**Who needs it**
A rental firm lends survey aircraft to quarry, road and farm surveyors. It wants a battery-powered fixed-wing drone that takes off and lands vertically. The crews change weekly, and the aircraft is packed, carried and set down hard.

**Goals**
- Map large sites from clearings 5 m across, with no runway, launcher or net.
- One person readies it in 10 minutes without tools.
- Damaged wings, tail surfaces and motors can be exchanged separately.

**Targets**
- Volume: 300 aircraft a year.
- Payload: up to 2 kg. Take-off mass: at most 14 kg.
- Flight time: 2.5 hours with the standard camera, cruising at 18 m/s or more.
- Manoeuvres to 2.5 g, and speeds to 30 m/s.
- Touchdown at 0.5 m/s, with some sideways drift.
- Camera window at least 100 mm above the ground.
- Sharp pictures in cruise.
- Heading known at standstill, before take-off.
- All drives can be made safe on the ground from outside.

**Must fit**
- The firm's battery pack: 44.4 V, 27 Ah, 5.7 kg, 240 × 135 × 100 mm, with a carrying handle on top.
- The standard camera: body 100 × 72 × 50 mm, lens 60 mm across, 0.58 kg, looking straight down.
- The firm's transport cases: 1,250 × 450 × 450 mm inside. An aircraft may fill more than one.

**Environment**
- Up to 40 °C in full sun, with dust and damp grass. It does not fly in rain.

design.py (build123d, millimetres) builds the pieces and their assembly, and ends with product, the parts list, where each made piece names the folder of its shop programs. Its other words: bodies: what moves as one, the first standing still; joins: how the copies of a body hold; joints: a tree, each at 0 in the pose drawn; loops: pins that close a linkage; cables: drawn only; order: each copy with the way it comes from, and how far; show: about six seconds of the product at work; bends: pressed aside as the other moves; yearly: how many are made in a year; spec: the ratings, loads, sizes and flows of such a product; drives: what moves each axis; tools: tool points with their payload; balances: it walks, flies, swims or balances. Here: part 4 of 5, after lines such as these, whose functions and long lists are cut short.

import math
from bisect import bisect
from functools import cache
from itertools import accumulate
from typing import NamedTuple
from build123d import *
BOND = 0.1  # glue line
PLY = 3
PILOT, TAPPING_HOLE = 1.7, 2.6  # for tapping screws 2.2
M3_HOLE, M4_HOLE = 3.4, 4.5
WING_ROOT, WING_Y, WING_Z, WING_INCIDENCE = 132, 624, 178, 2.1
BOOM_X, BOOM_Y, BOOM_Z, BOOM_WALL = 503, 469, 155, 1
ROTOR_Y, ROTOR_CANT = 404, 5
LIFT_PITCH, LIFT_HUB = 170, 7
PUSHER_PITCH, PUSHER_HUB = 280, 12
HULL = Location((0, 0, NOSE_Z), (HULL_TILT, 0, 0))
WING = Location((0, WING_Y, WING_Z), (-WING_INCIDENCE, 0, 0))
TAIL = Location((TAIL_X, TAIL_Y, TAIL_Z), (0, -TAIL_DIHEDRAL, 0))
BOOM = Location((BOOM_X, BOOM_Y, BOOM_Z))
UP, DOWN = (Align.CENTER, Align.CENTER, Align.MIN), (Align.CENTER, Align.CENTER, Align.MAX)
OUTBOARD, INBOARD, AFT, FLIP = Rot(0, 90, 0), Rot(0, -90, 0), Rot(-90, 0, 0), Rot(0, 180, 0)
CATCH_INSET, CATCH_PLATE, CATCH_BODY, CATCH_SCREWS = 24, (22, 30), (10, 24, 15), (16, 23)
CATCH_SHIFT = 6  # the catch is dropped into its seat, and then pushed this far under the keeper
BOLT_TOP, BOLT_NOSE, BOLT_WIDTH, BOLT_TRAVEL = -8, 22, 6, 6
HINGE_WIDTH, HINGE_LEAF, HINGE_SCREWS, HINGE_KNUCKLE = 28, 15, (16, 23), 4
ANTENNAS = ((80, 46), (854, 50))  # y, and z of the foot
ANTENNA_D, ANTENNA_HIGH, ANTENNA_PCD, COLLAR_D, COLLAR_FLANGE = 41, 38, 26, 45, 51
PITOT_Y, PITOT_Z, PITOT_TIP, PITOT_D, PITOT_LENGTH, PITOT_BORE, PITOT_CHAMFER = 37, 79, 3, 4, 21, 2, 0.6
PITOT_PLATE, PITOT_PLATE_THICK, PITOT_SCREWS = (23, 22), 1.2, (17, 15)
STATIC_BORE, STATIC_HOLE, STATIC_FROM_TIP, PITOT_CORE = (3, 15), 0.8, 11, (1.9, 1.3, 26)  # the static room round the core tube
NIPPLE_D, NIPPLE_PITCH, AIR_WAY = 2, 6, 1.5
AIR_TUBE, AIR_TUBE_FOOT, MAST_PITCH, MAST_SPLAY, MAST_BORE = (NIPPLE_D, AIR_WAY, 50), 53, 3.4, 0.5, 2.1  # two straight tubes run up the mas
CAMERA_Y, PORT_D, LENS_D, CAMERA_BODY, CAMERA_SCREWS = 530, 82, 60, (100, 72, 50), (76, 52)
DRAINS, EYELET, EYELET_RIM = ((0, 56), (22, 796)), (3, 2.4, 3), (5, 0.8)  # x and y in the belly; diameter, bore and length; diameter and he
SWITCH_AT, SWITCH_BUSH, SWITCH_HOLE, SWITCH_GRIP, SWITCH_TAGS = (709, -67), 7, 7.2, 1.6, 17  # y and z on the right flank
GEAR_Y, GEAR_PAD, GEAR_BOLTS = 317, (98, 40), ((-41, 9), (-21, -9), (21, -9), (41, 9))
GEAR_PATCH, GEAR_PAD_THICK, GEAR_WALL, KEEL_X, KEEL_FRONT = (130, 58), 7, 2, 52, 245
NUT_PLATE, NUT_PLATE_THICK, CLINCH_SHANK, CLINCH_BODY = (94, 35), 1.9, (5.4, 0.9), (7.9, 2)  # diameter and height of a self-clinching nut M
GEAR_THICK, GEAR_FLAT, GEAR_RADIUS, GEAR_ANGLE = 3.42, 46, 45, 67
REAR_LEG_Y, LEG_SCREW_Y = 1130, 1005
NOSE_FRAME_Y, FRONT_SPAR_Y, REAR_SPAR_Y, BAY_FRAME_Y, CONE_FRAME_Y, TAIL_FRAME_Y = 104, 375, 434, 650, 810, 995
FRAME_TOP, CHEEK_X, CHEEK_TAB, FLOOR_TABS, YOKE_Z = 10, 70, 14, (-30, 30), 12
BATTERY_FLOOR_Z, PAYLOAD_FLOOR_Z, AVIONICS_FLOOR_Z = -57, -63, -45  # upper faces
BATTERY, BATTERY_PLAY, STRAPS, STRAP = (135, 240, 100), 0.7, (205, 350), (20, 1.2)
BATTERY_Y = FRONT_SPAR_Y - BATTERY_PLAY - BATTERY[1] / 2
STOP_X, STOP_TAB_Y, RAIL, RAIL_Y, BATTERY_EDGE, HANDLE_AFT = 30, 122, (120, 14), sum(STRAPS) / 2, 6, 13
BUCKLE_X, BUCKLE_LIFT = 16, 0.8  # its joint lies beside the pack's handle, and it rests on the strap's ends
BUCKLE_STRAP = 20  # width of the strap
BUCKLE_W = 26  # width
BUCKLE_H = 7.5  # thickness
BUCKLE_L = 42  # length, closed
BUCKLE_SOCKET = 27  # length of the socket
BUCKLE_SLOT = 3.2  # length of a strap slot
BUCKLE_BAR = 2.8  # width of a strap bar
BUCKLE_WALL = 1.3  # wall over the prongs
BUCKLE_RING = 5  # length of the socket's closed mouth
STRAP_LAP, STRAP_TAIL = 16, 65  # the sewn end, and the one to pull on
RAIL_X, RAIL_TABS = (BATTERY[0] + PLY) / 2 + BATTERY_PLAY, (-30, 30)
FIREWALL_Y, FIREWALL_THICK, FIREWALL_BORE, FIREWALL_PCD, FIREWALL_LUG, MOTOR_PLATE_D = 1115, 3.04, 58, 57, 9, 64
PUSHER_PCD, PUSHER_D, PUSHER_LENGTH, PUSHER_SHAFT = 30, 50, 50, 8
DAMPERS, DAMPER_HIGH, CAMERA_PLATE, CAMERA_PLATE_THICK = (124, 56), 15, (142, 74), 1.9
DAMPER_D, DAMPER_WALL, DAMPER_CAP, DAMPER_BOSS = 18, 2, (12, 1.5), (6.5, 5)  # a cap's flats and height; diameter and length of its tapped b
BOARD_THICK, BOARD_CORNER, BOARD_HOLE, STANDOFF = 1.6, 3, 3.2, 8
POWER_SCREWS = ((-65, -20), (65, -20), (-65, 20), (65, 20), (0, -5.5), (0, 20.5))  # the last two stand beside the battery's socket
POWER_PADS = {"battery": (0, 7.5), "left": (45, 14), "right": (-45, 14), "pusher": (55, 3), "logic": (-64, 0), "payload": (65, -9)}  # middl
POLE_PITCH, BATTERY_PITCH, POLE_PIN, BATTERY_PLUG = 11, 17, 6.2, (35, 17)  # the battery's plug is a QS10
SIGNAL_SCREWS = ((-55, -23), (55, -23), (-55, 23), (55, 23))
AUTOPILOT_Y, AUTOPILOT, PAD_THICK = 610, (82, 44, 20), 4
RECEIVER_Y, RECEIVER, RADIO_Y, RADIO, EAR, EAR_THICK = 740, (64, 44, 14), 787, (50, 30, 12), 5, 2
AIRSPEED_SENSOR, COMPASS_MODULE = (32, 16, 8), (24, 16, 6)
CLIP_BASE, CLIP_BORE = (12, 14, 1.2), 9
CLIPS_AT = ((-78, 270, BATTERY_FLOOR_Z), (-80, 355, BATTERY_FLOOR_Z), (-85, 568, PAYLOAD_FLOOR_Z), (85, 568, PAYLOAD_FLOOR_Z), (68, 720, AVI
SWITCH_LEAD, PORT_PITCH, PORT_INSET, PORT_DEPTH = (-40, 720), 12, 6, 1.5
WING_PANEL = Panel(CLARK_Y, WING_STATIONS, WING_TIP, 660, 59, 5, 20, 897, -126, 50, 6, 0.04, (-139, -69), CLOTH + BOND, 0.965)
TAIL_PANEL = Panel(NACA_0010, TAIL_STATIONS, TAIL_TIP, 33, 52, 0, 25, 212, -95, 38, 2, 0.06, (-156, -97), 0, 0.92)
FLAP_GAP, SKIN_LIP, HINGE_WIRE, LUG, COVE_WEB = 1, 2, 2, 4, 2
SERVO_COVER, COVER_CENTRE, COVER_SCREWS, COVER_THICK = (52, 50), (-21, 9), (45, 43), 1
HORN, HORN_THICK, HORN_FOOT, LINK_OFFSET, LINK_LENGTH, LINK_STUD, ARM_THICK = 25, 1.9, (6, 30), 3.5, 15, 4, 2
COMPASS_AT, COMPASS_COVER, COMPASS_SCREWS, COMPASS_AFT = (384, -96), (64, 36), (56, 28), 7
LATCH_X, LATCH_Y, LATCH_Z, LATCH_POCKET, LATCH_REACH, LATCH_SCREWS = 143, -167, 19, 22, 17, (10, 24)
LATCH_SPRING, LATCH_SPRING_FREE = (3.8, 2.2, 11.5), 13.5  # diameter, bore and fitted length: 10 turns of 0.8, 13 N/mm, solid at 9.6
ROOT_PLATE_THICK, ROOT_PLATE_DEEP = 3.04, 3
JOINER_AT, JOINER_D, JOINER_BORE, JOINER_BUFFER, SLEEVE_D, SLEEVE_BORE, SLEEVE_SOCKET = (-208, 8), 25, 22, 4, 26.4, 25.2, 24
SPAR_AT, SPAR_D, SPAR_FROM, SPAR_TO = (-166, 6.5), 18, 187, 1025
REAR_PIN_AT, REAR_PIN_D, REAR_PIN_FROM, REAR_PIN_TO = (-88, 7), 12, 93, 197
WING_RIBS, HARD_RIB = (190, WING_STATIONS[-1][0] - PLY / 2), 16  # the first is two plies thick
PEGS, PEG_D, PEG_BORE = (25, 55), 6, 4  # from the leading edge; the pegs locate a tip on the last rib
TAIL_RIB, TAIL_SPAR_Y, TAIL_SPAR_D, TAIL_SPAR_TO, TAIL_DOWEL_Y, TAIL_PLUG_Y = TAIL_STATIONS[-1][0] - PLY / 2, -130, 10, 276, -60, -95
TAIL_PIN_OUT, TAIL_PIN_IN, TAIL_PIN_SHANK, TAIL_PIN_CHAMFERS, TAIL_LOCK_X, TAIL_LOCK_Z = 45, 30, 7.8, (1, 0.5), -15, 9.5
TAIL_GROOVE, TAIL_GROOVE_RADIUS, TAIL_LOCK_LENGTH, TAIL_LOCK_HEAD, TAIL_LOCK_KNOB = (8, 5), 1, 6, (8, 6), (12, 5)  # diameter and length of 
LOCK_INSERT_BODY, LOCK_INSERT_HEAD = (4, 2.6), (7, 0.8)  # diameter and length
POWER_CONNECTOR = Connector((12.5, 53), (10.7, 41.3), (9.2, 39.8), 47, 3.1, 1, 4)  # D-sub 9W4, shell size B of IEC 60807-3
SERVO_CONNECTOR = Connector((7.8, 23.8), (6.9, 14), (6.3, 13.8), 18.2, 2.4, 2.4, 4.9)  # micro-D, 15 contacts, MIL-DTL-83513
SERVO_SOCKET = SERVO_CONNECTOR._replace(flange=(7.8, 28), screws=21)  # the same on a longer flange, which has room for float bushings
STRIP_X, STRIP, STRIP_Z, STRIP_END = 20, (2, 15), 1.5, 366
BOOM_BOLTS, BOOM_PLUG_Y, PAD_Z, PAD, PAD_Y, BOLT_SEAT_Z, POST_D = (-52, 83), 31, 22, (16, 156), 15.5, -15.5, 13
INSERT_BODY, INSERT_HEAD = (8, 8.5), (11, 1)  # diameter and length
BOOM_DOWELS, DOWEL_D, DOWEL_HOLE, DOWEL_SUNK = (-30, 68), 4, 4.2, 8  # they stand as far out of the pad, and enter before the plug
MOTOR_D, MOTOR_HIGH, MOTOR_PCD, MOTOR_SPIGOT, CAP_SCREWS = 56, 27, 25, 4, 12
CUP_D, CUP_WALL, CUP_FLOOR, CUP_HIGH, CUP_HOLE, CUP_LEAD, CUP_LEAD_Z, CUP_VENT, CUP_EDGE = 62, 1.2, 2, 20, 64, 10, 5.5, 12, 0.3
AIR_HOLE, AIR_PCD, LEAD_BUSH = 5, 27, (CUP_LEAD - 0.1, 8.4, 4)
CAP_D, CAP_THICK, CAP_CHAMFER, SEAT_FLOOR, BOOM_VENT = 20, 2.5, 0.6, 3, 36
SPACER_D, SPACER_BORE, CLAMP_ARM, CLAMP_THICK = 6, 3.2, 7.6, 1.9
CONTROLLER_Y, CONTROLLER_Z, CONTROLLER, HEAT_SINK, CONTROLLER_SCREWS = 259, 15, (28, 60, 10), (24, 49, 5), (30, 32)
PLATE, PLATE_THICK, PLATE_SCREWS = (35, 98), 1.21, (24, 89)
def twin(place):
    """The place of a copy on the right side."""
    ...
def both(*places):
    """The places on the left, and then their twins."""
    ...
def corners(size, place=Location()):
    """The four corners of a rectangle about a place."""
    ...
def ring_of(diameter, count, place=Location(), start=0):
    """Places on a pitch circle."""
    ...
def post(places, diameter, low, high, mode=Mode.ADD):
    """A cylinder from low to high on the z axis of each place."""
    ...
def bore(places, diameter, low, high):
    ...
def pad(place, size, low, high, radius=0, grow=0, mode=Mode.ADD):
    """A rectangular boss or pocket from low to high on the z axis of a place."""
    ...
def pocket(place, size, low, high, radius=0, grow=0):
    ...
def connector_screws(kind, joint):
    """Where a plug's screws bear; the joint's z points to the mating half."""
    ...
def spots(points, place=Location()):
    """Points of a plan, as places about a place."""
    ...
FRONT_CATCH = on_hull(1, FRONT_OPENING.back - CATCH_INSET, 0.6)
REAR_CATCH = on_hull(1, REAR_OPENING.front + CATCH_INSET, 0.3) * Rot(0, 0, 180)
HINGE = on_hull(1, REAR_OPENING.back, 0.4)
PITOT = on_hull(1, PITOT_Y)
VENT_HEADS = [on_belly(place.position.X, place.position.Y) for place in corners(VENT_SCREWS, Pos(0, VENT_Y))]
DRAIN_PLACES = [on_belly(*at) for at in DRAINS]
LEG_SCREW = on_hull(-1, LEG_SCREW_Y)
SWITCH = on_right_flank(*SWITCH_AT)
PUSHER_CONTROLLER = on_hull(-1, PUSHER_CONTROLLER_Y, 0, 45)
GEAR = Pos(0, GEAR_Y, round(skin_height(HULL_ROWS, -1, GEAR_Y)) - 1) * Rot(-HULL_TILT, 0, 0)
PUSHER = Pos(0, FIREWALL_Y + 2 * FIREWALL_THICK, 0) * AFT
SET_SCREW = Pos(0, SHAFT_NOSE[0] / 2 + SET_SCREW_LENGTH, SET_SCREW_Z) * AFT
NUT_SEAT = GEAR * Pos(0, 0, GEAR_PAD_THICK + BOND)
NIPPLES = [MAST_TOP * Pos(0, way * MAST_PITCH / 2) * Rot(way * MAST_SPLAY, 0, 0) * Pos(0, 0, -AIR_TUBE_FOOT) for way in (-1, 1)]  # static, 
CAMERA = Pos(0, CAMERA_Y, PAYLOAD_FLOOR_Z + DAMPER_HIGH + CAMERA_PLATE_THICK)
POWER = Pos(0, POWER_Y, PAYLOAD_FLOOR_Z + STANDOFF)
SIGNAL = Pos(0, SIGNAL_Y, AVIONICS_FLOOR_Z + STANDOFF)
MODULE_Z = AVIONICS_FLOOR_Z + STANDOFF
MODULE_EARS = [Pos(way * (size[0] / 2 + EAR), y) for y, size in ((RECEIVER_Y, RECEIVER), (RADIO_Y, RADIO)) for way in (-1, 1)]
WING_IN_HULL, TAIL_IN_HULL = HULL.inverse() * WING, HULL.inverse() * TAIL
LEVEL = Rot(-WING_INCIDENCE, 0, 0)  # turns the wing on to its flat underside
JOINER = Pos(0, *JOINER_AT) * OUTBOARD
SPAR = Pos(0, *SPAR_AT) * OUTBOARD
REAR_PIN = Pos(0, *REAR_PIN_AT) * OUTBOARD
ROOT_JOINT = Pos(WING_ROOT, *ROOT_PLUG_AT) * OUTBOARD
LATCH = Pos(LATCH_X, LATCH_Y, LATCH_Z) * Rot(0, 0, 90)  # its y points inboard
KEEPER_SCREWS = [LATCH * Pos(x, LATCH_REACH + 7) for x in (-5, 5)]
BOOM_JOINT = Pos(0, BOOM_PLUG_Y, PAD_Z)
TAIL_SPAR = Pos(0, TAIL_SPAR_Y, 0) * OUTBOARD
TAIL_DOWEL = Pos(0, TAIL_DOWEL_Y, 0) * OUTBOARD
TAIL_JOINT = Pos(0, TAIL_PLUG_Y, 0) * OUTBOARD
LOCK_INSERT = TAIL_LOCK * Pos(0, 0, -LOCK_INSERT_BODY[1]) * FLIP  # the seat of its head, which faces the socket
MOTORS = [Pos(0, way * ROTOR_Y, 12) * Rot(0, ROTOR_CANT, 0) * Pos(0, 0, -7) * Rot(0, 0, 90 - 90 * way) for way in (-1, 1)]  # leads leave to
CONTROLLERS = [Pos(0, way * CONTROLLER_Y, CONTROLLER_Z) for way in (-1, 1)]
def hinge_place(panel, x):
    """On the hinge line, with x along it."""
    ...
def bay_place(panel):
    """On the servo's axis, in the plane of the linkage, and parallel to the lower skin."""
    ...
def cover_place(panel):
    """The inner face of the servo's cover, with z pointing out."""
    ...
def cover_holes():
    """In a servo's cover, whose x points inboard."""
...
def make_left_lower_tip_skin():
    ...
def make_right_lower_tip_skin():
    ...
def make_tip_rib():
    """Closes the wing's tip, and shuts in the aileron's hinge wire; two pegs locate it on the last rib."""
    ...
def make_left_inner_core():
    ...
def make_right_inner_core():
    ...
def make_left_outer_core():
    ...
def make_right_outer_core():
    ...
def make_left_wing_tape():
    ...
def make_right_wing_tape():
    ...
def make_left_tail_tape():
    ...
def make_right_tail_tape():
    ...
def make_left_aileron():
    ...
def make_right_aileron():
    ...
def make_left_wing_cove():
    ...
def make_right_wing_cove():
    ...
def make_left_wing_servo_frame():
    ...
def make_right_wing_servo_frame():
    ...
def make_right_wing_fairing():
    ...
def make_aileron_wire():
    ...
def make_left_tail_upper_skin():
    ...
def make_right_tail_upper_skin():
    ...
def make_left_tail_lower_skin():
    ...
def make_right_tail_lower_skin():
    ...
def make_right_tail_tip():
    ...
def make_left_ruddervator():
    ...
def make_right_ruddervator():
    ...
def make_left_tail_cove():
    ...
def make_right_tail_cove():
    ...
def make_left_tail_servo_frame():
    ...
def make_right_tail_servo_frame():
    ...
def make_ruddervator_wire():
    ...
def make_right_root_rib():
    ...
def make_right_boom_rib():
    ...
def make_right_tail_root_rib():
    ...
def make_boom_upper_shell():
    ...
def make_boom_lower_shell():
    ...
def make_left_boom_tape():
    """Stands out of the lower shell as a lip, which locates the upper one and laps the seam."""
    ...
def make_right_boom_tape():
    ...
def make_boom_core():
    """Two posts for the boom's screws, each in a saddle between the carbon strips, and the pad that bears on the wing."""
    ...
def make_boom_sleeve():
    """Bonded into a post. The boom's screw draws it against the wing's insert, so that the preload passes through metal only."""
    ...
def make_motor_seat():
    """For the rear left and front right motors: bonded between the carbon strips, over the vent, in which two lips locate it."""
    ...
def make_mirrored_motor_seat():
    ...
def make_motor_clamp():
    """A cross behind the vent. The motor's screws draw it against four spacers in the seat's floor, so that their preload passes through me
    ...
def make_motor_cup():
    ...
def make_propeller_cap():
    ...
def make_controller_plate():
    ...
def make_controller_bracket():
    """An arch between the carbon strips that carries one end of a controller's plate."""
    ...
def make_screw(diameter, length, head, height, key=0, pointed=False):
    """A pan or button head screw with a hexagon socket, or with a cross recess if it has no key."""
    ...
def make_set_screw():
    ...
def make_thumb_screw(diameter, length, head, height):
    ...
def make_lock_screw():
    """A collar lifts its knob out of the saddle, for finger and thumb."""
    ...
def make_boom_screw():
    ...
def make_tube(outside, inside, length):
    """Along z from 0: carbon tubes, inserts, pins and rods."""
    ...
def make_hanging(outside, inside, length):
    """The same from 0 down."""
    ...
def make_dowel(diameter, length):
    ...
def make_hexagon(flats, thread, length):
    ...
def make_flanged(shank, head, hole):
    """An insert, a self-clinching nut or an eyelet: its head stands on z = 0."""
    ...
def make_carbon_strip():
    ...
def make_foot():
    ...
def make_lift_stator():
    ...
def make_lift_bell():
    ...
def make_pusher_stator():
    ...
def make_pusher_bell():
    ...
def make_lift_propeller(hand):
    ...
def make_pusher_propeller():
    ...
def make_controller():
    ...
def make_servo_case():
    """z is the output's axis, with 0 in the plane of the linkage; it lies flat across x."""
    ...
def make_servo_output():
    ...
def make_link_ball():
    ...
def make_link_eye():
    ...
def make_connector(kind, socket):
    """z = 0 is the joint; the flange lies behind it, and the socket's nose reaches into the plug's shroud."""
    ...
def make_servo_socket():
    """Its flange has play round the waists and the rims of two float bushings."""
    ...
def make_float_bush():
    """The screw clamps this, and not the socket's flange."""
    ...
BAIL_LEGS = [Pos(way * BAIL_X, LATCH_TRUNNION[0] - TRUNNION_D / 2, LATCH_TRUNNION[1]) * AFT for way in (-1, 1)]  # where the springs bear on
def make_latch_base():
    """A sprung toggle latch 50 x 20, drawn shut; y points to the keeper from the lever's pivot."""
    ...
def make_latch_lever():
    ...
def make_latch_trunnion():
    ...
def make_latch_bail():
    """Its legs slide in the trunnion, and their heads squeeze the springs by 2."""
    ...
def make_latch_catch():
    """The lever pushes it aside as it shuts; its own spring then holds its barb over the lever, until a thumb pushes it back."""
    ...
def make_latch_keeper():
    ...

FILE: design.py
def make_catch_case():
    """A sunk spring bolt; y points to the keeper."""
    with BuildPart() as case:
        pad(Location(), CATCH_PLATE, 0, 1, 2)
        pad(Pos(0, CATCH_INSET / 2), (CATCH_PLATE[0], CATCH_INSET - 2), 0, 1, 1)
        pad(Pos(0, CATCH_INSET - 2), (CATCH_PLATE[0], 2), 0, 2.5, 0.9)  # a lip to lift the hatch by
        pad(Pos(0, CATCH_SHIFT / 2), (CATCH_BODY[0], CATCH_BODY[1] - CATCH_SHIFT), -CATCH_BODY[2], 0)
        pocket(Pos(0, CATCH_BODY[1] / 2 + 1 - BOLT_TRAVEL), (BOLT_WIDTH + 0.2, CATCH_BODY[1]), BOLT_TOP - BOLT_WIDTH - 0.1, BOLT_TOP + 0.05)
        pocket(Pos(0, 5.5 - BOLT_TRAVEL / 2), (3.2, 9 + BOLT_TRAVEL), BOLT_TOP, 1)
        bore(corners(CATCH_SCREWS), TAPPING_HOLE, 0, 1)
    return case.part


def make_catch_bolt():
    with BuildPart() as bolt:
        with BuildSketch(Plane.YZ):  # the ramp of 45 degrees lets the hatch snap shut
            Polygon((1, BOLT_TOP), (1, BOLT_TOP - BOLT_WIDTH), (BOLT_NOSE + 0.5 - BOLT_WIDTH, BOLT_TOP - BOLT_WIDTH), (BOLT_NOSE, BOLT_TOP - 0.5), (BOLT_NOSE, BOLT_TOP), align=None)
        extrude(amount=BOLT_WIDTH / 2, both=True)
        pad(Pos(0, 5.5), (3, 9), BOLT_TOP, 4)
    return bolt.part


def hinge_leaf(way):
    """A butt hinge's fixed (way 1) or moving (-1) leaf; the pin lies along x."""
    pin, third = Pos(0, 0, HINGE_KNUCKLE / 2) * OUTBOARD, HINGE_WIDTH / 6
    with BuildPart() as leaf:
        pad(Pos(0, way * (HINGE_LEAF + 2.2) / 2), (HINGE_WIDTH, HINGE_LEAF - 2.2), 0, 1, 1)
        for low, high in ((-3 * third, -third), (third, 3 * third)) if way > 0 else ((0.1 - third, third - 0.1),):
            post([pin], HINGE_KNUCKLE, low, high)
            pad(Pos((low + high) / 2, way * 2), (high - low, 4), 0, 1)
        post([pin], 1.8 if way > 0 else 1.9, -3 * third, 3 * third, Mode.ADD if way > 0 else Mode.SUBTRACT)
        bore(corners(HINGE_SCREWS), TAPPING_HOLE, 0, 1)
    return leaf.part


def make_antenna():
    with BuildPart() as antenna:
        Cone(ANTENNA_D / 2, ANTENNA_D / 2 - 0.7, ANTENNA_HIGH, align=UP)
        fillet(antenna.edges().sort_by(Axis.Z)[-1], 3)
        post([Location()], 8, -9, 0)  # SMA
        bore(ring_of(ANTENNA_PCD, 3, start=90), 3, 0, 6)
    return antenna.part


def make_battery():
    with BuildPart() as pack:
        Box(*BATTERY, align=UP)
        fillet(pack.edges(), BATTERY_EDGE)
        with BuildSketch(Plane.YZ):  # the carrying handle, with 25 of room for four fingers
            with Locations((HANDLE_AFT, BATTERY[2])):
                RectangleRounded(96, 58, 16)
                RectangleRounded(88, 50, 12, mode=Mode.SUBTRACT)
        extrude(amount=10, both=True)
    return pack.part


def make_strap():
    """Goes round the floor and the pack, on whose top it is buckled; one end is sewn round the socket's bar, the other is pulled tight through the plug."""
    thick, (width, _, top) = STRAP[1], BATTERY
    sewn = BUCKLE_X + BUCKLE_SOCKET - BUCKLE_BAR / 2  # the middles of the two bars
    pulled = sewn - BUCKLE_L + 2 * BUCKLE_BAR + BUCKLE_SLOT
    with BuildPart() as strap:
        with BuildSketch(Plane.XZ) as loop:
            for grow, mode in ((thick, Mode.ADD), (0, Mode.SUBTRACT)):
                with BuildSketch(mode=mode) as outline:
                    with Locations((0, (top - PLY) / 2)):
                        Rectangle(width + 2 * grow, top + PLY + 2 * grow)
                    fillet(outline.vertices().group_by(Axis.Y)[-1], BATTERY_EDGE + grow)
            with Locations(((sewn + pulled) / 2, top)):
                Rectangle(sewn - pulled - BUCKLE_BAR, 4 * thick, mode=Mode.SUBTRACT)
            for bar, way, end, high in ((sewn, 1, STRAP_LAP, BUCKLE_H - BUCKLE_LIFT), (pulled, -1, STRAP_TAIL, BUCKLE_H + 0.2)):
                with Locations((bar, top)):
                    Rectangle(BUCKLE_BAR + 2 * thick, high + thick, align=(Align.CENTER, Align.MIN))
                with Locations((bar + way * end / 2, top + 1.5 * thick)):
                    Rectangle(end, thick)
                with Locations((bar, top + thick)):
                    Rectangle(BUCKLE_BAR, high - thick, align=(Align.CENTER, Align.MIN), mode=Mode.SUBTRACT)
        extrude(loop.sketch, amount=STRAP[0] / 2, both=True)
    return strap.part


def make_buckle_socket():
    deep = BUCKLE_SOCKET - 1.6 * BUCKLE_BAR - BUCKLE_SLOT  # the pocket for the prongs
    with BuildPart() as socket:
        with BuildSketch():
            with Locations((-BUCKLE_SOCKET / 2, 0)):
                RectangleRounded(BUCKLE_SOCKET, BUCKLE_W, 0.1 * BUCKLE_W)
            for side in (-1, 1):  # bays where fingers reach the prongs
                with Locations((-BUCKLE_RING - 0.45 * (deep - BUCKLE_RING), side * BUCKLE_W * 0.62)):
                    Ellipse(0.42 * (deep - BUCKLE_RING), 0.27 * BUCKLE_W, mode=Mode.SUBTRACT)
        extrude(amount=BUCKLE_H)
        with BuildSketch(Plane.XZ):  # side view: thinner towards the strap
            Polygon((0, 0), (0, BUCKLE_H), (-deep * 0.7, BUCKLE_H), (-BUCKLE_SOCKET, 0.72 * BUCKLE_H), (-BUCKLE_SOCKET, 0.28 * BUCKLE_H), (-deep * 0.7, 0), align=None)
        extrude(amount=BUCKLE_W, both=True, mode=Mode.INTERSECT)
        fillet(socket.faces().sort_by(Axis.Z)[-1].edges() + socket.faces().sort_by(Axis.Z)[0].edges(), 0.06 * BUCKLE_H)
        with Locations((-deep / 2, 0, BUCKLE_H / 2)):
            Box(deep, 0.84 * BUCKLE_W, BUCKLE_H - 2 * BUCKLE_WALL, mode=Mode.SUBTRACT)
        with Locations((-BUCKLE_RING - 0.43 * (deep - BUCKLE_RING), 0, BUCKLE_H / 2)):  # the windows at the sides
            Box(0.86 * (deep - BUCKLE_RING), BUCKLE_W + 1, BUCKLE_H - 2 * BUCKLE_WALL, mode=Mode.SUBTRACT)
        with Locations((-BUCKLE_SOCKET + BUCKLE_BAR + BUCKLE_SLOT / 2, 0)):
            Box(BUCKLE_SLOT, BUCKLE_STRAP + 1, 3 * BUCKLE_H, mode=Mode.SUBTRACT)
    return socket.part

def make_buckle_plug():
    tip, base = BUCKLE_SOCKET - 1.6 * BUCKLE_BAR - BUCKLE_SLOT - 1, BUCKLE_L - BUCKLE_SOCKET
    arm, thick = 0.42 * BUCKLE_W - 0.2, 0.09 * BUCKLE_W
    with BuildPart() as plug:
        with BuildSketch(Plane.XY.offset(BUCKLE_WALL + 0.2)):
            for side in (-1, 1):  # prongs, each with a shoulder behind the socket's mouth
                with BuildLine():
                    Polyline((1, side * (arm - thick)), (1, side * arm), (-BUCKLE_RING - 0.2, side * arm), (-BUCKLE_RING - 0.2, side * BUCKLE_W / 2))
                    Spline((-BUCKLE_RING - 0.2, side * BUCKLE_W / 2), (-0.5 * (BUCKLE_RING + tip), side * 0.47 * BUCKLE_W), (-tip, side * 0.24 * BUCKLE_W))
                    Polyline((-tip, side * 0.24 * BUCKLE_W), (-tip, side * 0.17 * BUCKLE_W), (-0.5 * (BUCKLE_RING + tip), side * (arm - thick)), (1, side * (arm - thick)))
                make_face()
            with Locations((1 - tip * 0.42, 0)):
                Rectangle(tip * 0.84, 0.12 * BUCKLE_W)  # the guide between them
        extrude(amount=BUCKLE_H - 2 * BUCKLE_WALL - 0.4)
        with BuildSketch(Plane.XZ):  # side view of the half that stays outside
            Polygon((0.1, 0), (0.1, BUCKLE_H), (0.2 * base, BUCKLE_H), (base, 0.7 * BUCKLE_H), (base, 0.3 * BUCKLE_H), (0.2 * base, 0), align=None)
        extrude(amount=BUCKLE_W / 2, both=True)
        fillet(plug.edges().group_by(Axis.X)[-1].filter_by(Axis.Z), 0.1 * BUCKLE_W)
        with Locations(*[(base - BUCKLE_BAR - BUCKLE_SLOT / 2 - k * (BUCKLE_BAR + BUCKLE_SLOT), 0) for k in (0, 1)]):
            Box(BUCKLE_SLOT, BUCKLE_STRAP + 1, 3 * BUCKLE_H, mode=Mode.SUBTRACT)
    return plug.part


def make_battery_socket():
    with BuildPart() as socket:
        pad(Location(), BATTERY_PLUG, 0, 22, 4)
        pocket(Location(), BATTERY_PLUG, 8, 22, 2.5, -1.5)
        post([Pos(way * BATTERY_PITCH / 2, 0) for way in (-1, 1)], POLE_PIN - 0.2, -3, 0)
    return socket.part


def make_battery_plug():
    with BuildPart() as plug:
        pad(Location(), BATTERY_PLUG, 22, 36, 4)
        pad(Location(), BATTERY_PLUG, 8.5, 22, 2.5, -1.48)  # tight in its socket
    return plug.part


def make_camera():
    with BuildPart() as camera:
        pad(Location(), CAMERA_BODY, 0, CAMERA_BODY[2], 6)
        post([Location()], LENS_D, -36, 0)
        bore([Location()], LENS_D - 12, -36, -33)
        bore(corners(CAMERA_SCREWS), 3, 0, 6)
    return camera.part


def make_damper():
    """A hollow ball between two bonded caps. Four carry the camera at 21 Hz, a fifth of the lift propellers' speed; a heavier payload takes a harder grade."""
    (flats, cap), rim = DAMPER_CAP, DAMPER_D / 2
    with BuildPart() as damper:
        with BuildSketch(Plane.XZ):
            with BuildLine():
                outer, inner = (ThreePointArc((flats / 2 - wall - BOND, cap), (rim - wall, DAMPER_HIGH / 2), (flats / 2 - wall - BOND, DAMPER_HIGH - cap)) for wall in (0, DAMPER_WALL))
                Line(outer @ 0, inner @ 0)
                Line(outer @ 1, inner @ 1)
            make_face()
        revolve(axis=Axis.Z)
        for end in (Location(), Pos(0, 0, DAMPER_HIGH) * FLIP):
            add(end * make_hexagon(flats, 4, cap))
            post([end], DAMPER_BOSS[0], 0, DAMPER_BOSS[1])
        Hole(2)
    return damper.part


def make_cable_clip():
    eye = Pos(0, 0, CLIP_BASE[2] + CLIP_BORE / 2) * AFT
    with BuildPart() as clip:
        pad(Location(), CLIP_BASE, 0, CLIP_BASE[2], 2)
        post([eye], CLIP_BORE + 2, -3, 3)
        bore([eye], CLIP_BORE, -3, 3)
        pocket(Location(), (1.5, CLIP_BASE[1]), CLIP_BORE, 2 * CLIP_BORE)
    return clip.part


def ports(size):
    """The floors of a module's sockets, from -x to +x."""
    count = size[0] // 16
    return [Pos((k - (count - 1) / 2) * PORT_PITCH, PORT_INSET - size[1] / 2, size[2] - PORT_DEPTH) for k in range(count)]


def make_module(size, ears=False):
    """A cased electronic unit, with a row of keyed sockets in its top."""
    with BuildPart() as module:
        pad(Location(), size, 0, size[2], 3)
        chamfer(module.edges().group_by(Axis.Z)[-1], 1)
        with Locations(*ports(size)):
            Box(8, 5, PORT_DEPTH, align=UP, mode=Mode.SUBTRACT)
        if ears:
            pad(Location(), (size[0] + 4 * EAR, 10), 0, EAR_THICK, 3)
            bore([Pos(way * (size[0] / 2 + EAR), 0) for way in (-1, 1)], M3_HOLE, 0, EAR_THICK)
    return module.part


SENSOR_PORT = Pos(-10, 0, AIRSPEED_SENSOR[2] - PORT_DEPTH)
SENSOR_NIPPLES = [Pos(0, way * NIPPLE_PITCH / 2, AIRSPEED_SENSOR[2]) for way in (-1, 1)]  # static, then total pressure


def make_airspeed_sensor():
    with BuildPart() as sensor:
        pad(Location(), AIRSPEED_SENSOR, 0, AIRSPEED_SENSOR[2], 3)
        pocket(SENSOR_PORT, (8, 5), 0, PORT_DEPTH)
        post(SENSOR_NIPPLES, NIPPLE_D, 0, 7)
        bore(SENSOR_NIPPLES, AIR_WAY, -3, 7)
    return sensor.part


def make_radio():
    with BuildPart() as radio:
        add(make_module(RADIO, ears=True))
        post([Pos(-14, 7)], 8, RADIO[2], RADIO[2] + 62)
    return radio.part


def make_switch():
    with BuildPart() as switch:
        post([Location()], 9.5, 4 - SWITCH_TAGS, -SWITCH_GRIP)
        post([Location()], SWITCH_BUSH, -SWITCH_GRIP, 3)
        post([Location()], 4, 3, 7)
        pad(Location(), (6, 0.6), -SWITCH_TAGS, 4 - SWITCH_TAGS)
    return switch.part


# ---------------------------------------------------------------- Assembly

SIDES = ("Left", "Right")
ROTORS = ("front left", "rear left", "front right", "rear right")
BLADE_ANGLES, PUSHER_ANGLE = (-1, -3, -3, 5), 2
CLOCKWISE, ANTICLOCKWISE = (0, 3), (1, 2)
PANELS = {"wing": (WING, WING_PANEL), "tail": (TAIL, TAIL_PANEL)}
BED_TURNS = {"controller seat": (-11, 0, 0), "rear leg": (-28, 0, 0), "leg block": (-4, 0, 0), "rib": (-2, 0, 0), "tail saddle": (3, 0, 0)}  # about x, y and z


def sided(side, place):
    return place if side == "Left" else twin(place)


def in_frame(frame, places):
    return [frame * place for place in places]


def bedded(piece, name, side="Left"):
    """A sintered piece where it was drawn, with its own axes turned so that it takes the least room in the powder bed."""
    turn = sided(side, Rot(*BED_TURNS[name]))
    return turn.inverse() * piece.transformed(turn.orientation)


def for_panels(places):
    """Places that the wings and the tail panels all have: left wing, right wing, left tail, right tail."""
    return [place for frame, panel in PANELS.values() for place in both(*in_frame(frame, places(panel)))]


def upright(y):
    """Of a frame, whose front face is at y."""
    return HULL * Pos(0, y + PLY, 0) * Rot(90, 0, 0)


motors = both(*in_frame(BOOM, MOTORS))
propellers = [place * Pos(0, 0, MOTOR_HIGH) * Rot(0, 0, angle) for place, angle in zip(motors, BLADE_ANGLES)]
pusher = HULL * PUSHER
pusher_propeller = pusher * Pos(0, 0, PUSHER_LENGTH) * Rot(0, 0, -PUSHER_ANGLE)
spinner = pusher_propeller * Pos(0, 0, PUSHER_HUB)
controllers = [*both(*in_frame(BOOM, CONTROLLERS)), HULL * PUSHER_CONTROLLER]
antennas = [HULL * Pos(0, y, z) for y, z in ANTENNAS]
catches = [HULL * FRONT_CATCH, HULL * REAR_CATCH]
power_sockets = [*both(WING * ROOT_JOINT), *both(BOOM * BOOM_JOINT * FLIP)]
power_plugs = [place * FLIP for place in power_sockets]
servo_sockets = both(TAIL * TAIL_JOINT)
servo_plugs = [place * FLIP for place in servo_sockets]
covers = for_panels(lambda panel: [cover_place(panel)])
compass_cover = twin(WING * COMPASS)
servos = for_panels(lambda panel: [bay_place(panel) * OUTBOARD])
power_standoffs, signal_standoffs = spots(POWER_SCREWS, HULL * POWER), spots(SIGNAL_SCREWS, HULL * SIGNAL)
module_standoffs = in_frame(HULL * Pos(0, 0, MODULE_Z), MODULE_EARS)
STANDOFFS = {"power": power_standoffs, "signal": signal_standoffs, "modules": module_standoffs}
dampers = corners(DAMPERS, HULL * Pos(0, CAMERA_Y, PAYLOAD_FLOOR_Z))
boom_bolts = both(*(BOOM * Pos(0, y) * FLIP for y in BOOM_BOLTS))
battery_socket = POWER * Pos(*POWER_PADS["battery"], BOARD_THICK)
airspeed_sensor = Pos(0, NOSE_FRAME_Y, 0) * Rot(90, 0, 0)
straps = [HULL * Pos(0, y, BATTERY_FLOOR_Z) for y in STRAPS]
buckles = [place * Pos(BUCKLE_X, 0, BATTERY[2] + BUCKLE_LIFT) * Rot(0, 0, 180) for place in straps]
under_seats = [place * Pos(0, 0, -CUP_FLOOR - SEAT_FLOOR) for place in motors]
cores = WING * LEVEL.inverse()

# Screws of one size, by what they hold.
TAPPING_SCREWS = {
    **{("power socket", k): connector_screws(POWER_CONNECTOR, place) for k, place in enumerate(power_sockets)},
    **{("power plug", k): connector_screws(POWER_CONNECTOR, place) for k, place in enumerate(power_plugs)},
    **{("servo socket", k): connector_screws(SERVO_SOCKET, place) for k, place in enumerate(servo_sockets)},
    **{("servo plug", k): connector_screws(SERVO_CONNECTOR, place) for k, place in enumerate(servo_plugs)},
    **{("servo", k): for_panels(servo_screws)[2 * k : 2 * k + 2] for k in range(4)},
    **{("cover", 2 * k + s): [sided(side, frame * cover_place(panel) * Pos(0, 0, COVER_THICK) * hole) for hole in cover_holes()] for k, (frame, panel) in enumerate(PANELS.values()) for s, side in enumerate(SIDES)},
    **{("plate", k): corners(PLATE_SCREWS, place * Pos(0, 0, PLATE_THICK)) for k, place in enumerate(controllers)},
    **{("catch", k): corners(CATCH_SCREWS, place * Pos(0, 0, 1)) for k, place in enumerate(catches)},
    **{("keeper", k): [sided(side, WING * place * Pos(0, 0, 1)) for place in KEEPER_SCREWS] for k, side in enumerate(SIDES)},
    **{("latch", k): [sided(side, WING * LATCH * Pos(0, -y, 1)) for y in LATCH_SCREWS] for k, side in enumerate(SIDES)},
    "leg block": [HULL * LEG_SCREW],
    "vent": in_frame(HULL, VENT_HEADS),
    "compass": corners(COMPASS_SCREWS, compass_cover * Pos(0, 0, COVER_THICK)),
    "hinge": corners(HINGE_SCREWS, HULL * HINGE * Pos(0, 0, 1)),
}
SHORT_SCREWS = {
    "power floor": [place * Pos(0, 0, -STANDOFF - PLY) * FLIP for place in power_standoffs],
    "signal floor": [place * Pos(0, 0, -STANDOFF - PLY) * FLIP for place in signal_standoffs],
    "power board": [place * Pos(0, 0, BOARD_THICK) for place in power_standoffs],
    "signal board": [place * Pos(0, 0, BOARD_THICK) for place in signal_standoffs],
    "modules floor": [place * Pos(0, 0, -STANDOFF - PLY) * FLIP for place in module_standoffs],
    "modules": [place * Pos(0, 0, EAR_THICK) for place in module_standoffs],
    "motor plate": ring_of(FIREWALL_PCD, 4, pusher, 45),
    "camera": corners(CAMERA_SCREWS, HULL * CAMERA * Pos(0, 0, -CAMERA_PLATE_THICK) * FLIP),
    **{("antenna", k): ring_of(ANTENNA_PCD, 3, place * Pos(0, 0, -2) * FLIP, 90) for k, place in enumerate(antennas)},
}
MIDDLE_SCREWS = {("motor", k): ring_of(MOTOR_PCD, 4, place * Pos(0, 0, -CLAMP_THICK) * FLIP, 45) for k, place in enumerate(under_seats)}
LARGE_SCREWS = {
    "pusher": ring_of(PUSHER_PCD, 4, pusher * Pos(0, 0, -FIREWALL_THICK) * FLIP, 45),
    "dampers": [place * Pos(0, 0, -PLY) * FLIP for place in dampers],
}


def all_of(groups):
    return [place for places in groups.values() for place in places]


def copies_at(places, piece):
    return [place * piece for place in places]


if __name__ == "__main__":
    wing_ribs = [make_wing_rib(k) for k in range(len(WING_RIBS))]
    cap, cover, cheek_centre = make_propeller_cap(), make_servo_cover(), (WING_IN_HULL * JOINER).position
    turned_covers = [place * Pos(0, 0, COVER_THICK) * FLIP if k % 2 else place for k, place in enumerate(covers)]  # over, on the right
    joiner_end = BOOM_X - HARD_RIB / 2
    rods = for_panels(lambda panel: [link_places(panel)[0] * Pos(0, 0, ((ball_places(panel)[0].position - ball_places(panel)[1].position).length + panel.rod) / 2)])
    assembly = Compound(children=[
        HULL * make_lower_shell(),  # Lower shell-1
        HULL * make_upper_shell(),  # Upper shell-1
        HULL * make_left_hull_tape(),  # Left hull tape-1
        HULL * make_right_hull_tape(),  # Right hull tape-1
        HULL * make_front_hatch(),  # Front hatch-1
        HULL * make_rear_hatch(),  # Rear hatch-1
        HULL * make_front_coaming(),  # Front coaming-1
        HULL * make_rear_coaming(),  # Rear coaming-1
        HULL * make_front_tape(),  # Front tape-1
        HULL * make_rear_tape(),  # Rear tape-1
        HULL * make_front_seal(),  # Front seal-1
        HULL * make_rear_seal(),  # Rear seal-1
        HULL * make_front_catch_seat(),  # Front catch seat-1
        HULL * make_rear_catch_seat(),  # Rear catch seat-1
        HULL * make_front_keeper(),  # Front keeper-1
        HULL * make_rear_keeper(),  # Rear keeper-1
        HULL * make_hinge_block(),  # Hinge block-1
        HULL * make_hinge_seat(),  # Hinge seat-1
        HULL * make_hatch_tongue(),  # Hatch tongue-1
        *copies_at(catches, make_catch_case()),  # Catch case
        *copies_at(catches, make_catch_bolt()),  # Catch bolt
        HULL * HINGE * hinge_leaf(1),  # Fixed hinge leaf-1
        HULL * HINGE * hinge_leaf(-1),  # Moving hinge leaf-1
        HULL * make_front_collar(),  # Front collar-1
        HULL * make_rear_collar(),  # Rear collar-1
        *copies_at(antennas, make_antenna()),  # Satellite antenna
        HULL * make_pitot_mast(),  # Pitot mast-1
        HULL * Pos(0, PITOT_TIP + PITOT_LENGTH, PITOT_Z) * Rot(90, 0, 0) * make_pitot_tube(),  # Pitot tube-1
        HULL * Pos(0, PITOT_TIP, PITOT_Z) * AFT * make_tube(*PITOT_CORE),  # Pitot core-1
        *copies_at(in_frame(HULL, NIPPLES), make_tube(*AIR_TUBE)),  # Air tube
        HULL * make_nose_block(),  # Nose block-1
        HULL * make_camera_ring(),  # Camera ring-1
        HULL * make_vent_grille(),  # Vent grille-1
        *copies_at(in_frame(HULL, DRAIN_PLACES), make_flanged(EYELET[::2], EYELET_RIM, EYELET[1])),  # Drain eyelet
        HULL * bedded(make_controller_seat(), "controller seat"),  # Controller seat-1
        HULL * make_left_scoop(),  # Left scoop-1
        HULL * make_right_scoop(),  # Right scoop-1
        HULL * make_gear_block(),  # Gear block-1
        HULL * NUT_SEAT * make_nut_plate(),  # Nut plate-1
        *copies_at(spots(GEAR_BOLTS, HULL * NUT_SEAT * Pos(0, 0, NUT_PLATE_THICK)), make_flanged(CLINCH_SHANK, CLINCH_BODY, 4)),  # Clinch nut M4
        *copies_at(both(HULL * Pos(KEEL_X, 0)), make_gear_keel()),  # Gear keel
        HULL * GEAR * make_leg_bow(),  # Leg bow-1
        *copies_at([shoe_place(), twin(shoe_place()) * Rot(0, 0, 180)], make_shoe()),  # Shoe
        *copies_at(both(shoe_place()), make_foot()),  # Foot
        Pos(0, REAR_LEG_Y, 0) * bedded(make_rear_leg(), "rear leg"),  # Rear leg-1
        HULL * bedded(make_leg_block(), "leg block"),  # Leg block-1
        HULL * make_tail_yoke(),  # Tail yoke-1
        HULL * make_left_pin_block(),  # Left pin block-1
        HULL * make_right_pin_block(),  # Right pin block-1
        upright(NOSE_FRAME_Y) * make_nose_frame(),  # Nose frame-1
        upright(FRONT_SPAR_Y) * make_front_spar_frame(),  # Front spar frame-1
        upright(REAR_SPAR_Y) * make_rear_spar_frame(),  # Rear spar frame-1
        upright(BAY_FRAME_Y) * make_bay_frame(),  # Bay frame-1
        upright(CONE_FRAME_Y) * make_cone_frame(),  # Cone frame-1
        upright(TAIL_FRAME_Y) * make_tail_frame(),  # Tail frame-1
        *copies_at([HULL * Pos(x - PLY / 2, cheek_centre.Y, cheek_centre.Z) * Location(Plane.YZ) for x in (CHEEK_X, -CHEEK_X)], make_spar_cheek()),  # Spar cheek
        HULL * Pos(0, 0, BATTERY_FLOOR_Z) * make_battery_floor(),  # Battery floor-1
        *copies_at(both(HULL * Pos(STOP_X, 0, BATTERY_FLOOR_Z)), make_battery_stop()),  # Battery stop
        *copies_at(both(HULL * Pos(RAIL_X, RAIL_Y, BATTERY_FLOOR_Z)), make_battery_rail()),  # Battery rail
        HULL * Pos(0, 0, PAYLOAD_FLOOR_Z) * make_payload_floor(),  # Payload floor-1
        HULL * Pos(0, 0, AVIONICS_FLOOR_Z) * make_avionics_floor(),  # Avionics floor-1
        upright(FIREWALL_Y + FIREWALL_THICK - PLY) * make_firewall(),  # Firewall-1
        pusher * make_motor_plate(),  # Motor plate-1
        pusher * make_pusher_stator(),  # Pusher stator-1
        pusher_propeller * Pos(0, 0, -PUSHER_LENGTH) * make_pusher_bell(),  # Pusher bell-1
        pusher_propeller * Pos(0, 0, PUSHER_HUB) * Rot(180, 0, 0) * make_pusher_propeller(),  # Pusher propeller-1
        spinner * make_spinner_nut(),  # Spinner nut-1
        spinner * SET_SCREW * make_set_screw(),  # Set screw-1
        HULL * Pos(0, BATTERY_Y, BATTERY_FLOOR_Z) * make_battery(),  # Battery-1
        *copies_at(straps, make_strap()),  # Battery strap
        *copies_at(buckles, make_buckle_socket()),  # Buckle socket
        *copies_at(buckles, make_buckle_plug()),  # Buckle plug
        HULL * battery_socket * make_battery_socket(),  # Battery socket-1
        HULL * battery_socket * make_battery_plug(),  # Battery plug-1
        HULL * POWER * make_power_board(),  # Power board-1
        HULL * SIGNAL * make_signal_board(),  # Signal board-1
        *copies_at([place * Pos(0, 0, -STANDOFF) for place in all_of(STANDOFFS)], make_hexagon(5.5, 3, STANDOFF)),  # Standoff
        HULL * Pos(0, AUTOPILOT_Y, PAYLOAD_FLOOR_Z) * make_autopilot_pad(),  # Autopilot pad-1
        HULL * Pos(0, AUTOPILOT_Y, PAYLOAD_FLOOR_Z + PAD_THICK) * make_module(AUTOPILOT),  # Autopilot-1
        HULL * Pos(0, RECEIVER_Y, MODULE_Z) * make_module(RECEIVER, ears=True),  # Satellite receiver-1
        HULL * Pos(0, RADIO_Y, MODULE_Z) * make_radio(),  # Radio-1
        HULL * airspeed_sensor * make_airspeed_sensor(),  # Airspeed sensor-1
        HULL * SWITCH * make_switch(),  # Arming switch-1
        HULL * SWITCH * make_hexagon(10, SWITCH_BUSH, 2),  # Switch nut-1
        *copies_at([HULL * Pos(at) for at in CLIPS_AT], make_cable_clip()),  # Cable clip
        *copies_at(dampers, make_damper()),  # Damper
        HULL * CAMERA * make_camera_plate(),  # Camera plate-1
        HULL * CAMERA * make_camera(),  # Camera-1
        WING * JOINER * Pos(0, 0, 1 - WING_ROOT) * make_tube(SLEEVE_D, SLEEVE_BORE, 2 * WING_ROOT - 2),  # Centre sleeve-1
        WING * JOINER * Pos(0, 0, JOINER_BUFFER - joiner_end) * make_tube(JOINER_D, JOINER_BORE, 2 * (joiner_end - JOINER_BUFFER)),  # Joiner-1
        *copies_at(both(WING * JOINER * Pos(0, 0, joiner_end)), make_hanging(JOINER_D - 1, 0, JOINER_BUFFER)),  # Joiner buffer
        WING * make_left_wing_fairing(),  # Left wing fairing-1
        twin(WING) * make_right_wing_fairing(),  # Right wing fairing-1
        WING * make_left_wing_upper_skin(),  # Left wing upper skin-1
        twin(WING) * make_right_wing_upper_skin(),  # Right wing upper skin-1
        WING * make_left_wing_lower_skin(),  # Left wing lower skin-1
        twin(WING) * make_right_wing_lower_skin(),  # Right wing lower skin-1
        WING * make_left_wing_upper_cloth(),  # Left wing upper cloth-1
        twin(WING) * make_right_wing_upper_cloth(),  # Right wing upper cloth-1
        WING * make_left_wing_lower_cloth(),  # Left wing lower cloth-1
        twin(WING) * make_right_wing_lower_cloth(),  # Right wing lower cloth-1
        WING * make_left_wing_tape(),  # Left wing tape-1
        twin(WING) * make_right_wing_tape(),  # Right wing tape-1
        cores * make_left_inner_core(),  # Left inner core-1
        cores * make_right_inner_core(),  # Right inner core-1
        cores * make_left_outer_core(),  # Left outer core-1
        cores * make_right_outer_core(),  # Right outer core-1
        WING * make_left_upper_tip_skin(),  # Left upper tip skin-1
        twin(WING) * make_right_upper_tip_skin(),  # Right upper tip skin-1

        WING * make_left_lower_tip_skin(),  # Left lower tip skin-1
        twin(WING) * make_right_lower_tip_skin(),  # Right lower tip skin-1
        *copies_at(both(WING * Pos(WING_RIBS[1] + PLY + BOND, 0)), make_tip_rib()),  # Tip rib
        *copies_at(both(*(WING * place * Pos(0, 0, -PLY) for place in peg_places(WING_PANEL))), make_tube(PEG_D, PEG_BORE, 2 * PLY)),  # Tip peg
        WING * make_left_root_rib(),  # Left root rib-1
        twin(WING) * make_right_root_rib(),  # Right root rib-1
        *copies_at([WING, WING * Pos(-2 * WING_ROOT - ROOT_PLATE_THICK, 0)], make_wing_root_plate()),  # Wing root plate
        WING * bedded(make_left_boom_rib(), "rib"),  # Left boom rib-1
        twin(WING) * bedded(make_right_boom_rib(), "rib", "Right"),  # Right boom rib-1
        *copies_at(both(*(WING * Pos(WING_RIBS[0] + k * (PLY + BOND), 0) for k in (0, 1))), wing_ribs[0]),  # Wing rib A
        *copies_at(both(WING * Pos(WING_RIBS[1], 0)), wing_ribs[1]),  # Wing rib B
        *copies_at(both(WING * SPAR * Pos(0, 0, SPAR_FROM)), make_tube(SPAR_D, SPAR_D - 2, SPAR_TO - SPAR_FROM)),  # Wing spar
        *copies_at(both(WING * JOINER * Pos(0, 0, WING_ROOT)), make_tube(SLEEVE_D, SLEEVE_BORE, joiner_end - WING_ROOT)),  # Wing sleeve
        *copies_at(both(WING * REAR_PIN * Pos(0, 0, REAR_PIN_FROM)), make_tube(REAR_PIN_D, REAR_PIN_D - 2, REAR_PIN_TO - REAR_PIN_FROM)),  # Rear pin
        WING * make_left_wing_cove(),  # Left wing cove-1
        twin(WING) * make_right_wing_cove(),  # Right wing cove-1
        WING * flap_place(WING_PANEL) * make_left_aileron(),  # Left aileron-1
        twin(WING * flap_place(WING_PANEL)) * make_right_aileron(),  # Right aileron-1
        *copies_at(both(WING * hinge_place(WING_PANEL, WING_PANEL.flap_start) * OUTBOARD * Pos(0, 0, 1 - LUG)), make_aileron_wire()),  # Aileron wire
        WING * make_left_wing_servo_frame(),  # Left wing servo frame-1
        twin(WING) * make_right_wing_servo_frame(),  # Right wing servo frame-1
        twin(WING) * make_compass_frame(),  # Compass frame-1
        compass_cover * make_compass_cover(),  # Compass cover-1
        compass_cover * Pos(0, COMPASS_AFT) * FLIP * make_module(COMPASS_MODULE),  # Compass-1
        *copies_at(both(WING * LATCH), make_latch_base()),  # Latch base
        *copies_at(both(WING * LATCH), make_latch_lever()),  # Latch lever
        *copies_at(both(WING * LATCH), make_latch_trunnion()),  # Latch trunnion
        *copies_at(both(WING * LATCH), make_latch_bail()),  # Latch bail
        *copies_at(both(*in_frame(WING * LATCH, BAIL_LEGS)), make_hanging(*LATCH_SPRING)),  # Latch spring
        *copies_at(both(WING * LATCH), make_latch_catch()),  # Latch catch
        *copies_at(both(WING * LATCH), make_latch_keeper()),  # Latch keeper
        HULL * bedded(make_tail_saddle(), "tail saddle"),  # Tail saddle-1
        TAIL * make_left_tail_upper_skin(),  # Left tail upper skin-1
        twin(TAIL) * make_right_tail_upper_skin(),  # Right tail upper skin-1
        TAIL * make_left_tail_lower_skin(),  # Left tail lower skin-1
        twin(TAIL) * make_right_tail_lower_skin(),  # Right tail lower skin-1
        TAIL * make_left_tail_tape(),  # Left tail tape-1
        twin(TAIL) * make_right_tail_tape(),  # Right tail tape-1
        TAIL * make_left_tail_tip(),  # Left tail tip-1
        twin(TAIL) * make_right_tail_tip(),  # Right tail tip-1
        TAIL * make_left_tail_root_rib(),  # Left tail root rib-1
        twin(TAIL) * make_right_tail_root_rib(),  # Right tail root rib-1
        *copies_at([TAIL, twin(TAIL) * Pos(-ROOT_PLATE_THICK, 0)], make_tail_root_plate()),  # Tail root plate
        *copies_at([TAIL, twin(TAIL) * FLIP], make_tail_core()),  # Tail core
        *copies_at([TAIL * FLIP, twin(TAIL)], make_mirrored_tail_core()),  # Mirrored tail core
        *copies_at(both(TAIL * Pos(TAIL_RIB, 0)), make_tail_rib()),  # Tail rib C
        *copies_at(both(TAIL * TAIL_SPAR), make_tube(TAIL_SPAR_D, TAIL_SPAR_D - 2, TAIL_SPAR_TO)),  # Tail spar
        *copies_at(both(TAIL * TAIL_SPAR), make_tail_pin()),  # Tail pin
        *copies_at([TAIL * TAIL_SPAR, twin(TAIL * TAIL_SPAR) * Rot(0, 0, 180)], make_tail_socket()),  # Tail socket
        *copies_at(both(TAIL * TAIL_DOWEL * Pos(0, 0, -12)), make_dowel(DOWEL_D, 24)),  # Tail dowel
        *copies_at(both(TAIL * LOCK_INSERT), make_flanged(LOCK_INSERT_BODY, LOCK_INSERT_HEAD, 3)),  # Insert M3
        *copies_at(both(TAIL * Pos(TAIL_LOCK_X, TAIL_SPAR_Y, TAIL_GROOVE[0] / 2 + TAIL_LOCK_LENGTH)), make_lock_screw()),  # Tail lock screw
        TAIL * make_left_tail_cove(),  # Left tail cove-1
        twin(TAIL) * make_right_tail_cove(),  # Right tail cove-1
        TAIL * flap_place(TAIL_PANEL) * make_left_ruddervator(),  # Left ruddervator-1
        twin(TAIL * flap_place(TAIL_PANEL)) * make_right_ruddervator(),  # Right ruddervator-1
        *copies_at(both(TAIL * hinge_place(TAIL_PANEL, TAIL_PANEL.flap_start) * OUTBOARD * Pos(0, 0, 1 - LUG)), make_ruddervator_wire()),  # Ruddervator wire
        TAIL * make_left_tail_servo_frame(),  # Left tail servo frame-1
        twin(TAIL) * make_right_tail_servo_frame(),  # Right tail servo frame-1
        *copies_at(servos, make_servo_case()),  # Servo case
        *copies_at([place * Rot(0, 0, 180 * (k % 2)) for k, place in enumerate(servos)], make_servo_output()),  # Servo output
        *copies_at(turned_covers[:2], cover),  # Wing servo cover
        *copies_at(turned_covers[2:], cover),  # Tail servo cover
        *copies_at(for_panels(lambda panel: [hinge_place(panel, panel.link_x) * Pos(-LINK_OFFSET - HORN_THICK / 2, 0)]), make_horn()),  # Horn
        *copies_at(for_panels(ball_places), make_link_ball()),  # Link ball
        *copies_at([place * Pos(0, 0, -LINK_OFFSET - (HORN_THICK if k % 2 else ARM_THICK)) * FLIP for k, place in enumerate(for_panels(ball_places))], make_hexagon(4, 2, 1.6)),  # Stud nut
        *copies_at(for_panels(link_places), make_link_eye()),  # Link eye
        *copies_at([place * Pos(0, 0, LINK_LENGTH) for place in for_panels(link_places)], make_hexagon(4, 2, 1.6)),  # Lock nut M2
        *copies_at(rods[:2], make_hanging(2, 0, WING_PANEL.rod)),  # Aileron rod
        *copies_at(rods[2:], make_hanging(2, 0, TAIL_PANEL.rod)),  # Ruddervator rod
        *copies_at(both(BOOM), make_boom_lower_shell()),  # Boom lower shell
        *copies_at(both(BOOM), make_boom_upper_shell()),  # Boom upper shell
        *copies_at(both(BOOM), make_boom_core()),  # Boom core
        *copies_at(both(*(BOOM * Pos(0, y, PAD_Z) for y in BOOM_BOLTS)), make_boom_sleeve()),  # Boom sleeve
        *copies_at(both(*(BOOM * Pos(0, y, PAD_Z - DOWEL_SUNK) for y in BOOM_DOWELS)), make_dowel(DOWEL_D, 2 * DOWEL_SUNK)),  # Boom dowel
        *copies_at(both(BOOM), make_left_boom_tape()),  # Left boom tape
        *copies_at(both(BOOM), make_right_boom_tape()),  # Right boom tape
        *copies_at(both(*(BOOM * Pos(way * STRIP_X, 0, STRIP_Z) for way in (-1, 1))), make_carbon_strip()),  # Carbon strip
        *copies_at([BOOM * Pos(0, ROTOR_Y), twin(BOOM * Pos(0, -ROTOR_Y) * Rot(0, 0, 180))], make_motor_seat()),  # Motor seat
        *copies_at([BOOM * Pos(0, -ROTOR_Y) * Rot(0, 0, 180), twin(BOOM * Pos(0, ROTOR_Y))], make_mirrored_motor_seat()),  # Mirrored motor seat
        *copies_at([place * Pos(0, way * PLATE_SCREWS[1] / 2) for place in controllers[:4] for way in (-1, 1)], make_controller_bracket()),  # Controller bracket
        *copies_at(controllers, make_controller_plate()),  # Controller plate
        *copies_at(controllers, make_controller()),  # Speed controller
        *copies_at(motors, make_motor_cup()),  # Motor cup
        *copies_at([place for seat in under_seats for place in ring_of(MOTOR_PCD, 4, seat, 45)], make_tube(SPACER_D, SPACER_BORE, SEAT_FLOOR)),  # Motor spacer
        *copies_at([place * Pos(0, 0, -CLAMP_THICK) for place in under_seats], make_motor_clamp()),  # Motor clamp
        *copies_at([place * Pos(0, 2 - CUP_D / 2, CUP_LEAD_Z) * AFT for place in motors], make_hanging(*LEAD_BUSH)),  # Lead bush
        *copies_at(motors, make_lift_stator()),  # Lift stator
        *copies_at([place * Pos(0, 0, -MOTOR_HIGH) for place in propellers], make_lift_bell()),  # Lift bell
        *copies_at([propellers[k] for k in CLOCKWISE], make_lift_propeller(-1)),  # Clockwise propeller
        *copies_at([propellers[k] for k in ANTICLOCKWISE], make_lift_propeller(1)),  # Anticlockwise propeller
        *copies_at([propellers[k] * Pos(0, 0, LIFT_HUB) for k in CLOCKWISE], cap),  # Black cap
        *copies_at([propellers[k] * Pos(0, 0, LIFT_HUB) for k in ANTICLOCKWISE], cap),  # Red cap
        *copies_at(power_sockets, make_connector(POWER_CONNECTOR, socket=True)),  # Power socket
        *copies_at(power_plugs, make_connector(POWER_CONNECTOR, socket=False)),  # Power plug
        *copies_at(servo_sockets, make_servo_socket()),  # Servo socket
        *copies_at([screw for place in servo_sockets for screw in connector_screws(SERVO_SOCKET, place)], make_float_bush()),  # Float bushing
        *copies_at(servo_plugs, make_connector(SERVO_CONNECTOR, socket=False)),  # Servo plug
        *copies_at([place * Pos(0, 0, -BOLT_SEAT_Z) for place in boom_bolts], make_boom_screw()),  # Boom screw
        *copies_at([place * FLIP * Pos(0, 0, PAD_Z + INSERT_BODY[1]) for place in boom_bolts], make_flanged(INSERT_BODY, INSERT_HEAD, 5)),  # Insert M5
        *copies_at([place * Pos(0, 0, -GEAR_THICK) * FLIP for place in spots(GEAR_BOLTS, HULL * GEAR)], make_screw(4, 16, 7.6, 2.2, 2.5)),  # Screw M4x16
        *copies_at(all_of(LARGE_SCREWS), make_screw(4, 8, 7.6, 2.2, 2.5)),  # Screw M4x8
        *copies_at(corners(DAMPERS, HULL * CAMERA), make_thumb_screw(4, 6, 16, 3.5)),  # Camera thumb screw
        *copies_at([place for prop in propellers for place in ring_of(CAP_SCREWS, 2, prop * Pos(0, 0, LIFT_HUB + CAP_THICK))], make_screw(3, 14, 5.7, 1.65, 2)),  # Screw M3x14
        *copies_at(all_of(MIDDLE_SCREWS), make_screw(3, 12, 5.7, 1.65, 2)),  # Screw M3x12
        *copies_at(all_of(SHORT_SCREWS), make_screw(3, 6, 5.7, 1.65, 2)),  # Screw M3x6
        *copies_at([place for unit in controllers for place in corners(CONTROLLER_SCREWS, unit * Pos(0, 0, PLATE_THICK))], make_screw(2, 4, 4, 1.6)),  # Screw M2x4
        *copies_at(corners(PITOT_SCREWS, HULL * PITOT * Pos(0, 0, PITOT_PLATE_THICK)), make_screw(2.2, 9.5, 4.2, 1.8, pointed=True)),  # Mast screw
        *copies_at(all_of(TAPPING_SCREWS), make_screw(2.2, 6.5, 4.2, 1.8, pointed=True)),  # Tapping screw
    ])


# ---------------------------------------------------------------- Product

WHITE, ORANGE = "#f4f4f6 paint", "#d2401c paint"


def made(material, finish, *names):
    return {name: {"folder": name.lower().replace(" ", "_"), "material": material, "finish": finish} for name in names}


def handed(*names):
    return [f"{side} {name}" for name in names for side in SIDES]


def bought(what, material, finish, grams, threads=(), **more):
    return {"bought": what, "material": material, "finish": finish, "grams": grams, **({"threads": list(threads)} if threads else {}), **more}


def xyz(thing):
    return [round(v, 4) for v in (thing.position if isinstance(thing, Location) else thing)]


def way_of(place):
    return xyz(Plane(place).z_dir)


def threads(places, diameter, low, high, male=False):
    pitch = {2: 0.4, 3: 0.5, 4: 0.7, 5: 0.8, 7: 0.75, 8: 1.25}[diameter]
    return [{"male": male, "d": diameter, "pitch": pitch, "from": xyz(place * Pos(0, 0, low)), "to": xyz(place * Pos(0, 0, high))} for place in places]


def numbers(name, first, count=1):
    """Copies of a piece, counted from 0."""
    return [f"{name}-{k + 1}" for k in range(first, first + count)]


def named(name, groups):
    """The copies of a screw, by what they hold."""
    starts = [0, *accumulate(map(len, groups.values()))]
    return {key: numbers(name, start, len(places)) for (key, places), start in zip(groups.items(), starts)}


LIFT_MOTOR = "brushless outrunner motor 5012, 240 KV, 44.4 V 40 A, two ball bearings"
PUSHER_MOTOR = "brushless outrunner motor 4130, 230 KV, 44.4 V 45 A, two ball bearings, two drive pins"
WING_SERVO = "thin wing servo 10 mm, digital, steel gears, ball-raced output, 7.4 V, 1 N m"
SPRING_BOLT, BUTT_HINGE, BALL_LINK = "sunk spring bolt 22 x 38 for hatches", "butt hinge 28 x 30, stainless", "ball link M2 with ball stud"
TOGGLE = f"sprung toggle latch 50 x 20 with safety catch, stainless, 300 N; two springs of 13 N/mm, free length {LATCH_SPRING_FREE}"
SIDE_RELEASE, FLOATING_SOCKET = "side-release buckle 20 mm, acetal, black", "micro-D socket with float bushings, 15 contacts, 3 A"
END_RIB_NAMES = {"wing": "Wing rib B", "tail": "Tail rib C"}
FRAME_NAMES = ["Nose frame", "Front spar frame", "Rear spar frame", "Bay frame", "Cone frame", "Tail frame"]

pieces = {
    **made("ASA", WHITE, "Lower shell", "Upper shell", "Front hatch", "Rear hatch", "Boom lower shell", "Boom upper shell", "Wing servo cover", "Compass cover"),
    **made("ASA", WHITE, *handed("wing upper skin", "wing lower skin", "upper tip skin", "lower tip skin", "wing fairing", "aileron")),
    **made("ASA", ORANGE, *handed("tail upper skin", "tail lower skin", "ruddervator")),
    "Tail servo cover": {"folder": "wing_servo_cover", "material": "ASA", "finish": ORANGE},
    **made("foam", "grey foam", *handed("inner core", "outer core"), "Tail core", "Mirrored tail core"),
    **made("ASA", "white plastic", "Front coaming", "Rear coaming", "Boom core", "Controller bracket", *handed("root rib")),
    **made("PA12", WHITE, "Rear leg", "Shoe", "Vent grille", "Tail saddle", *handed("scoop")),
    **made("PA12", "#b9bcc2 paint", "Pitot mast"),
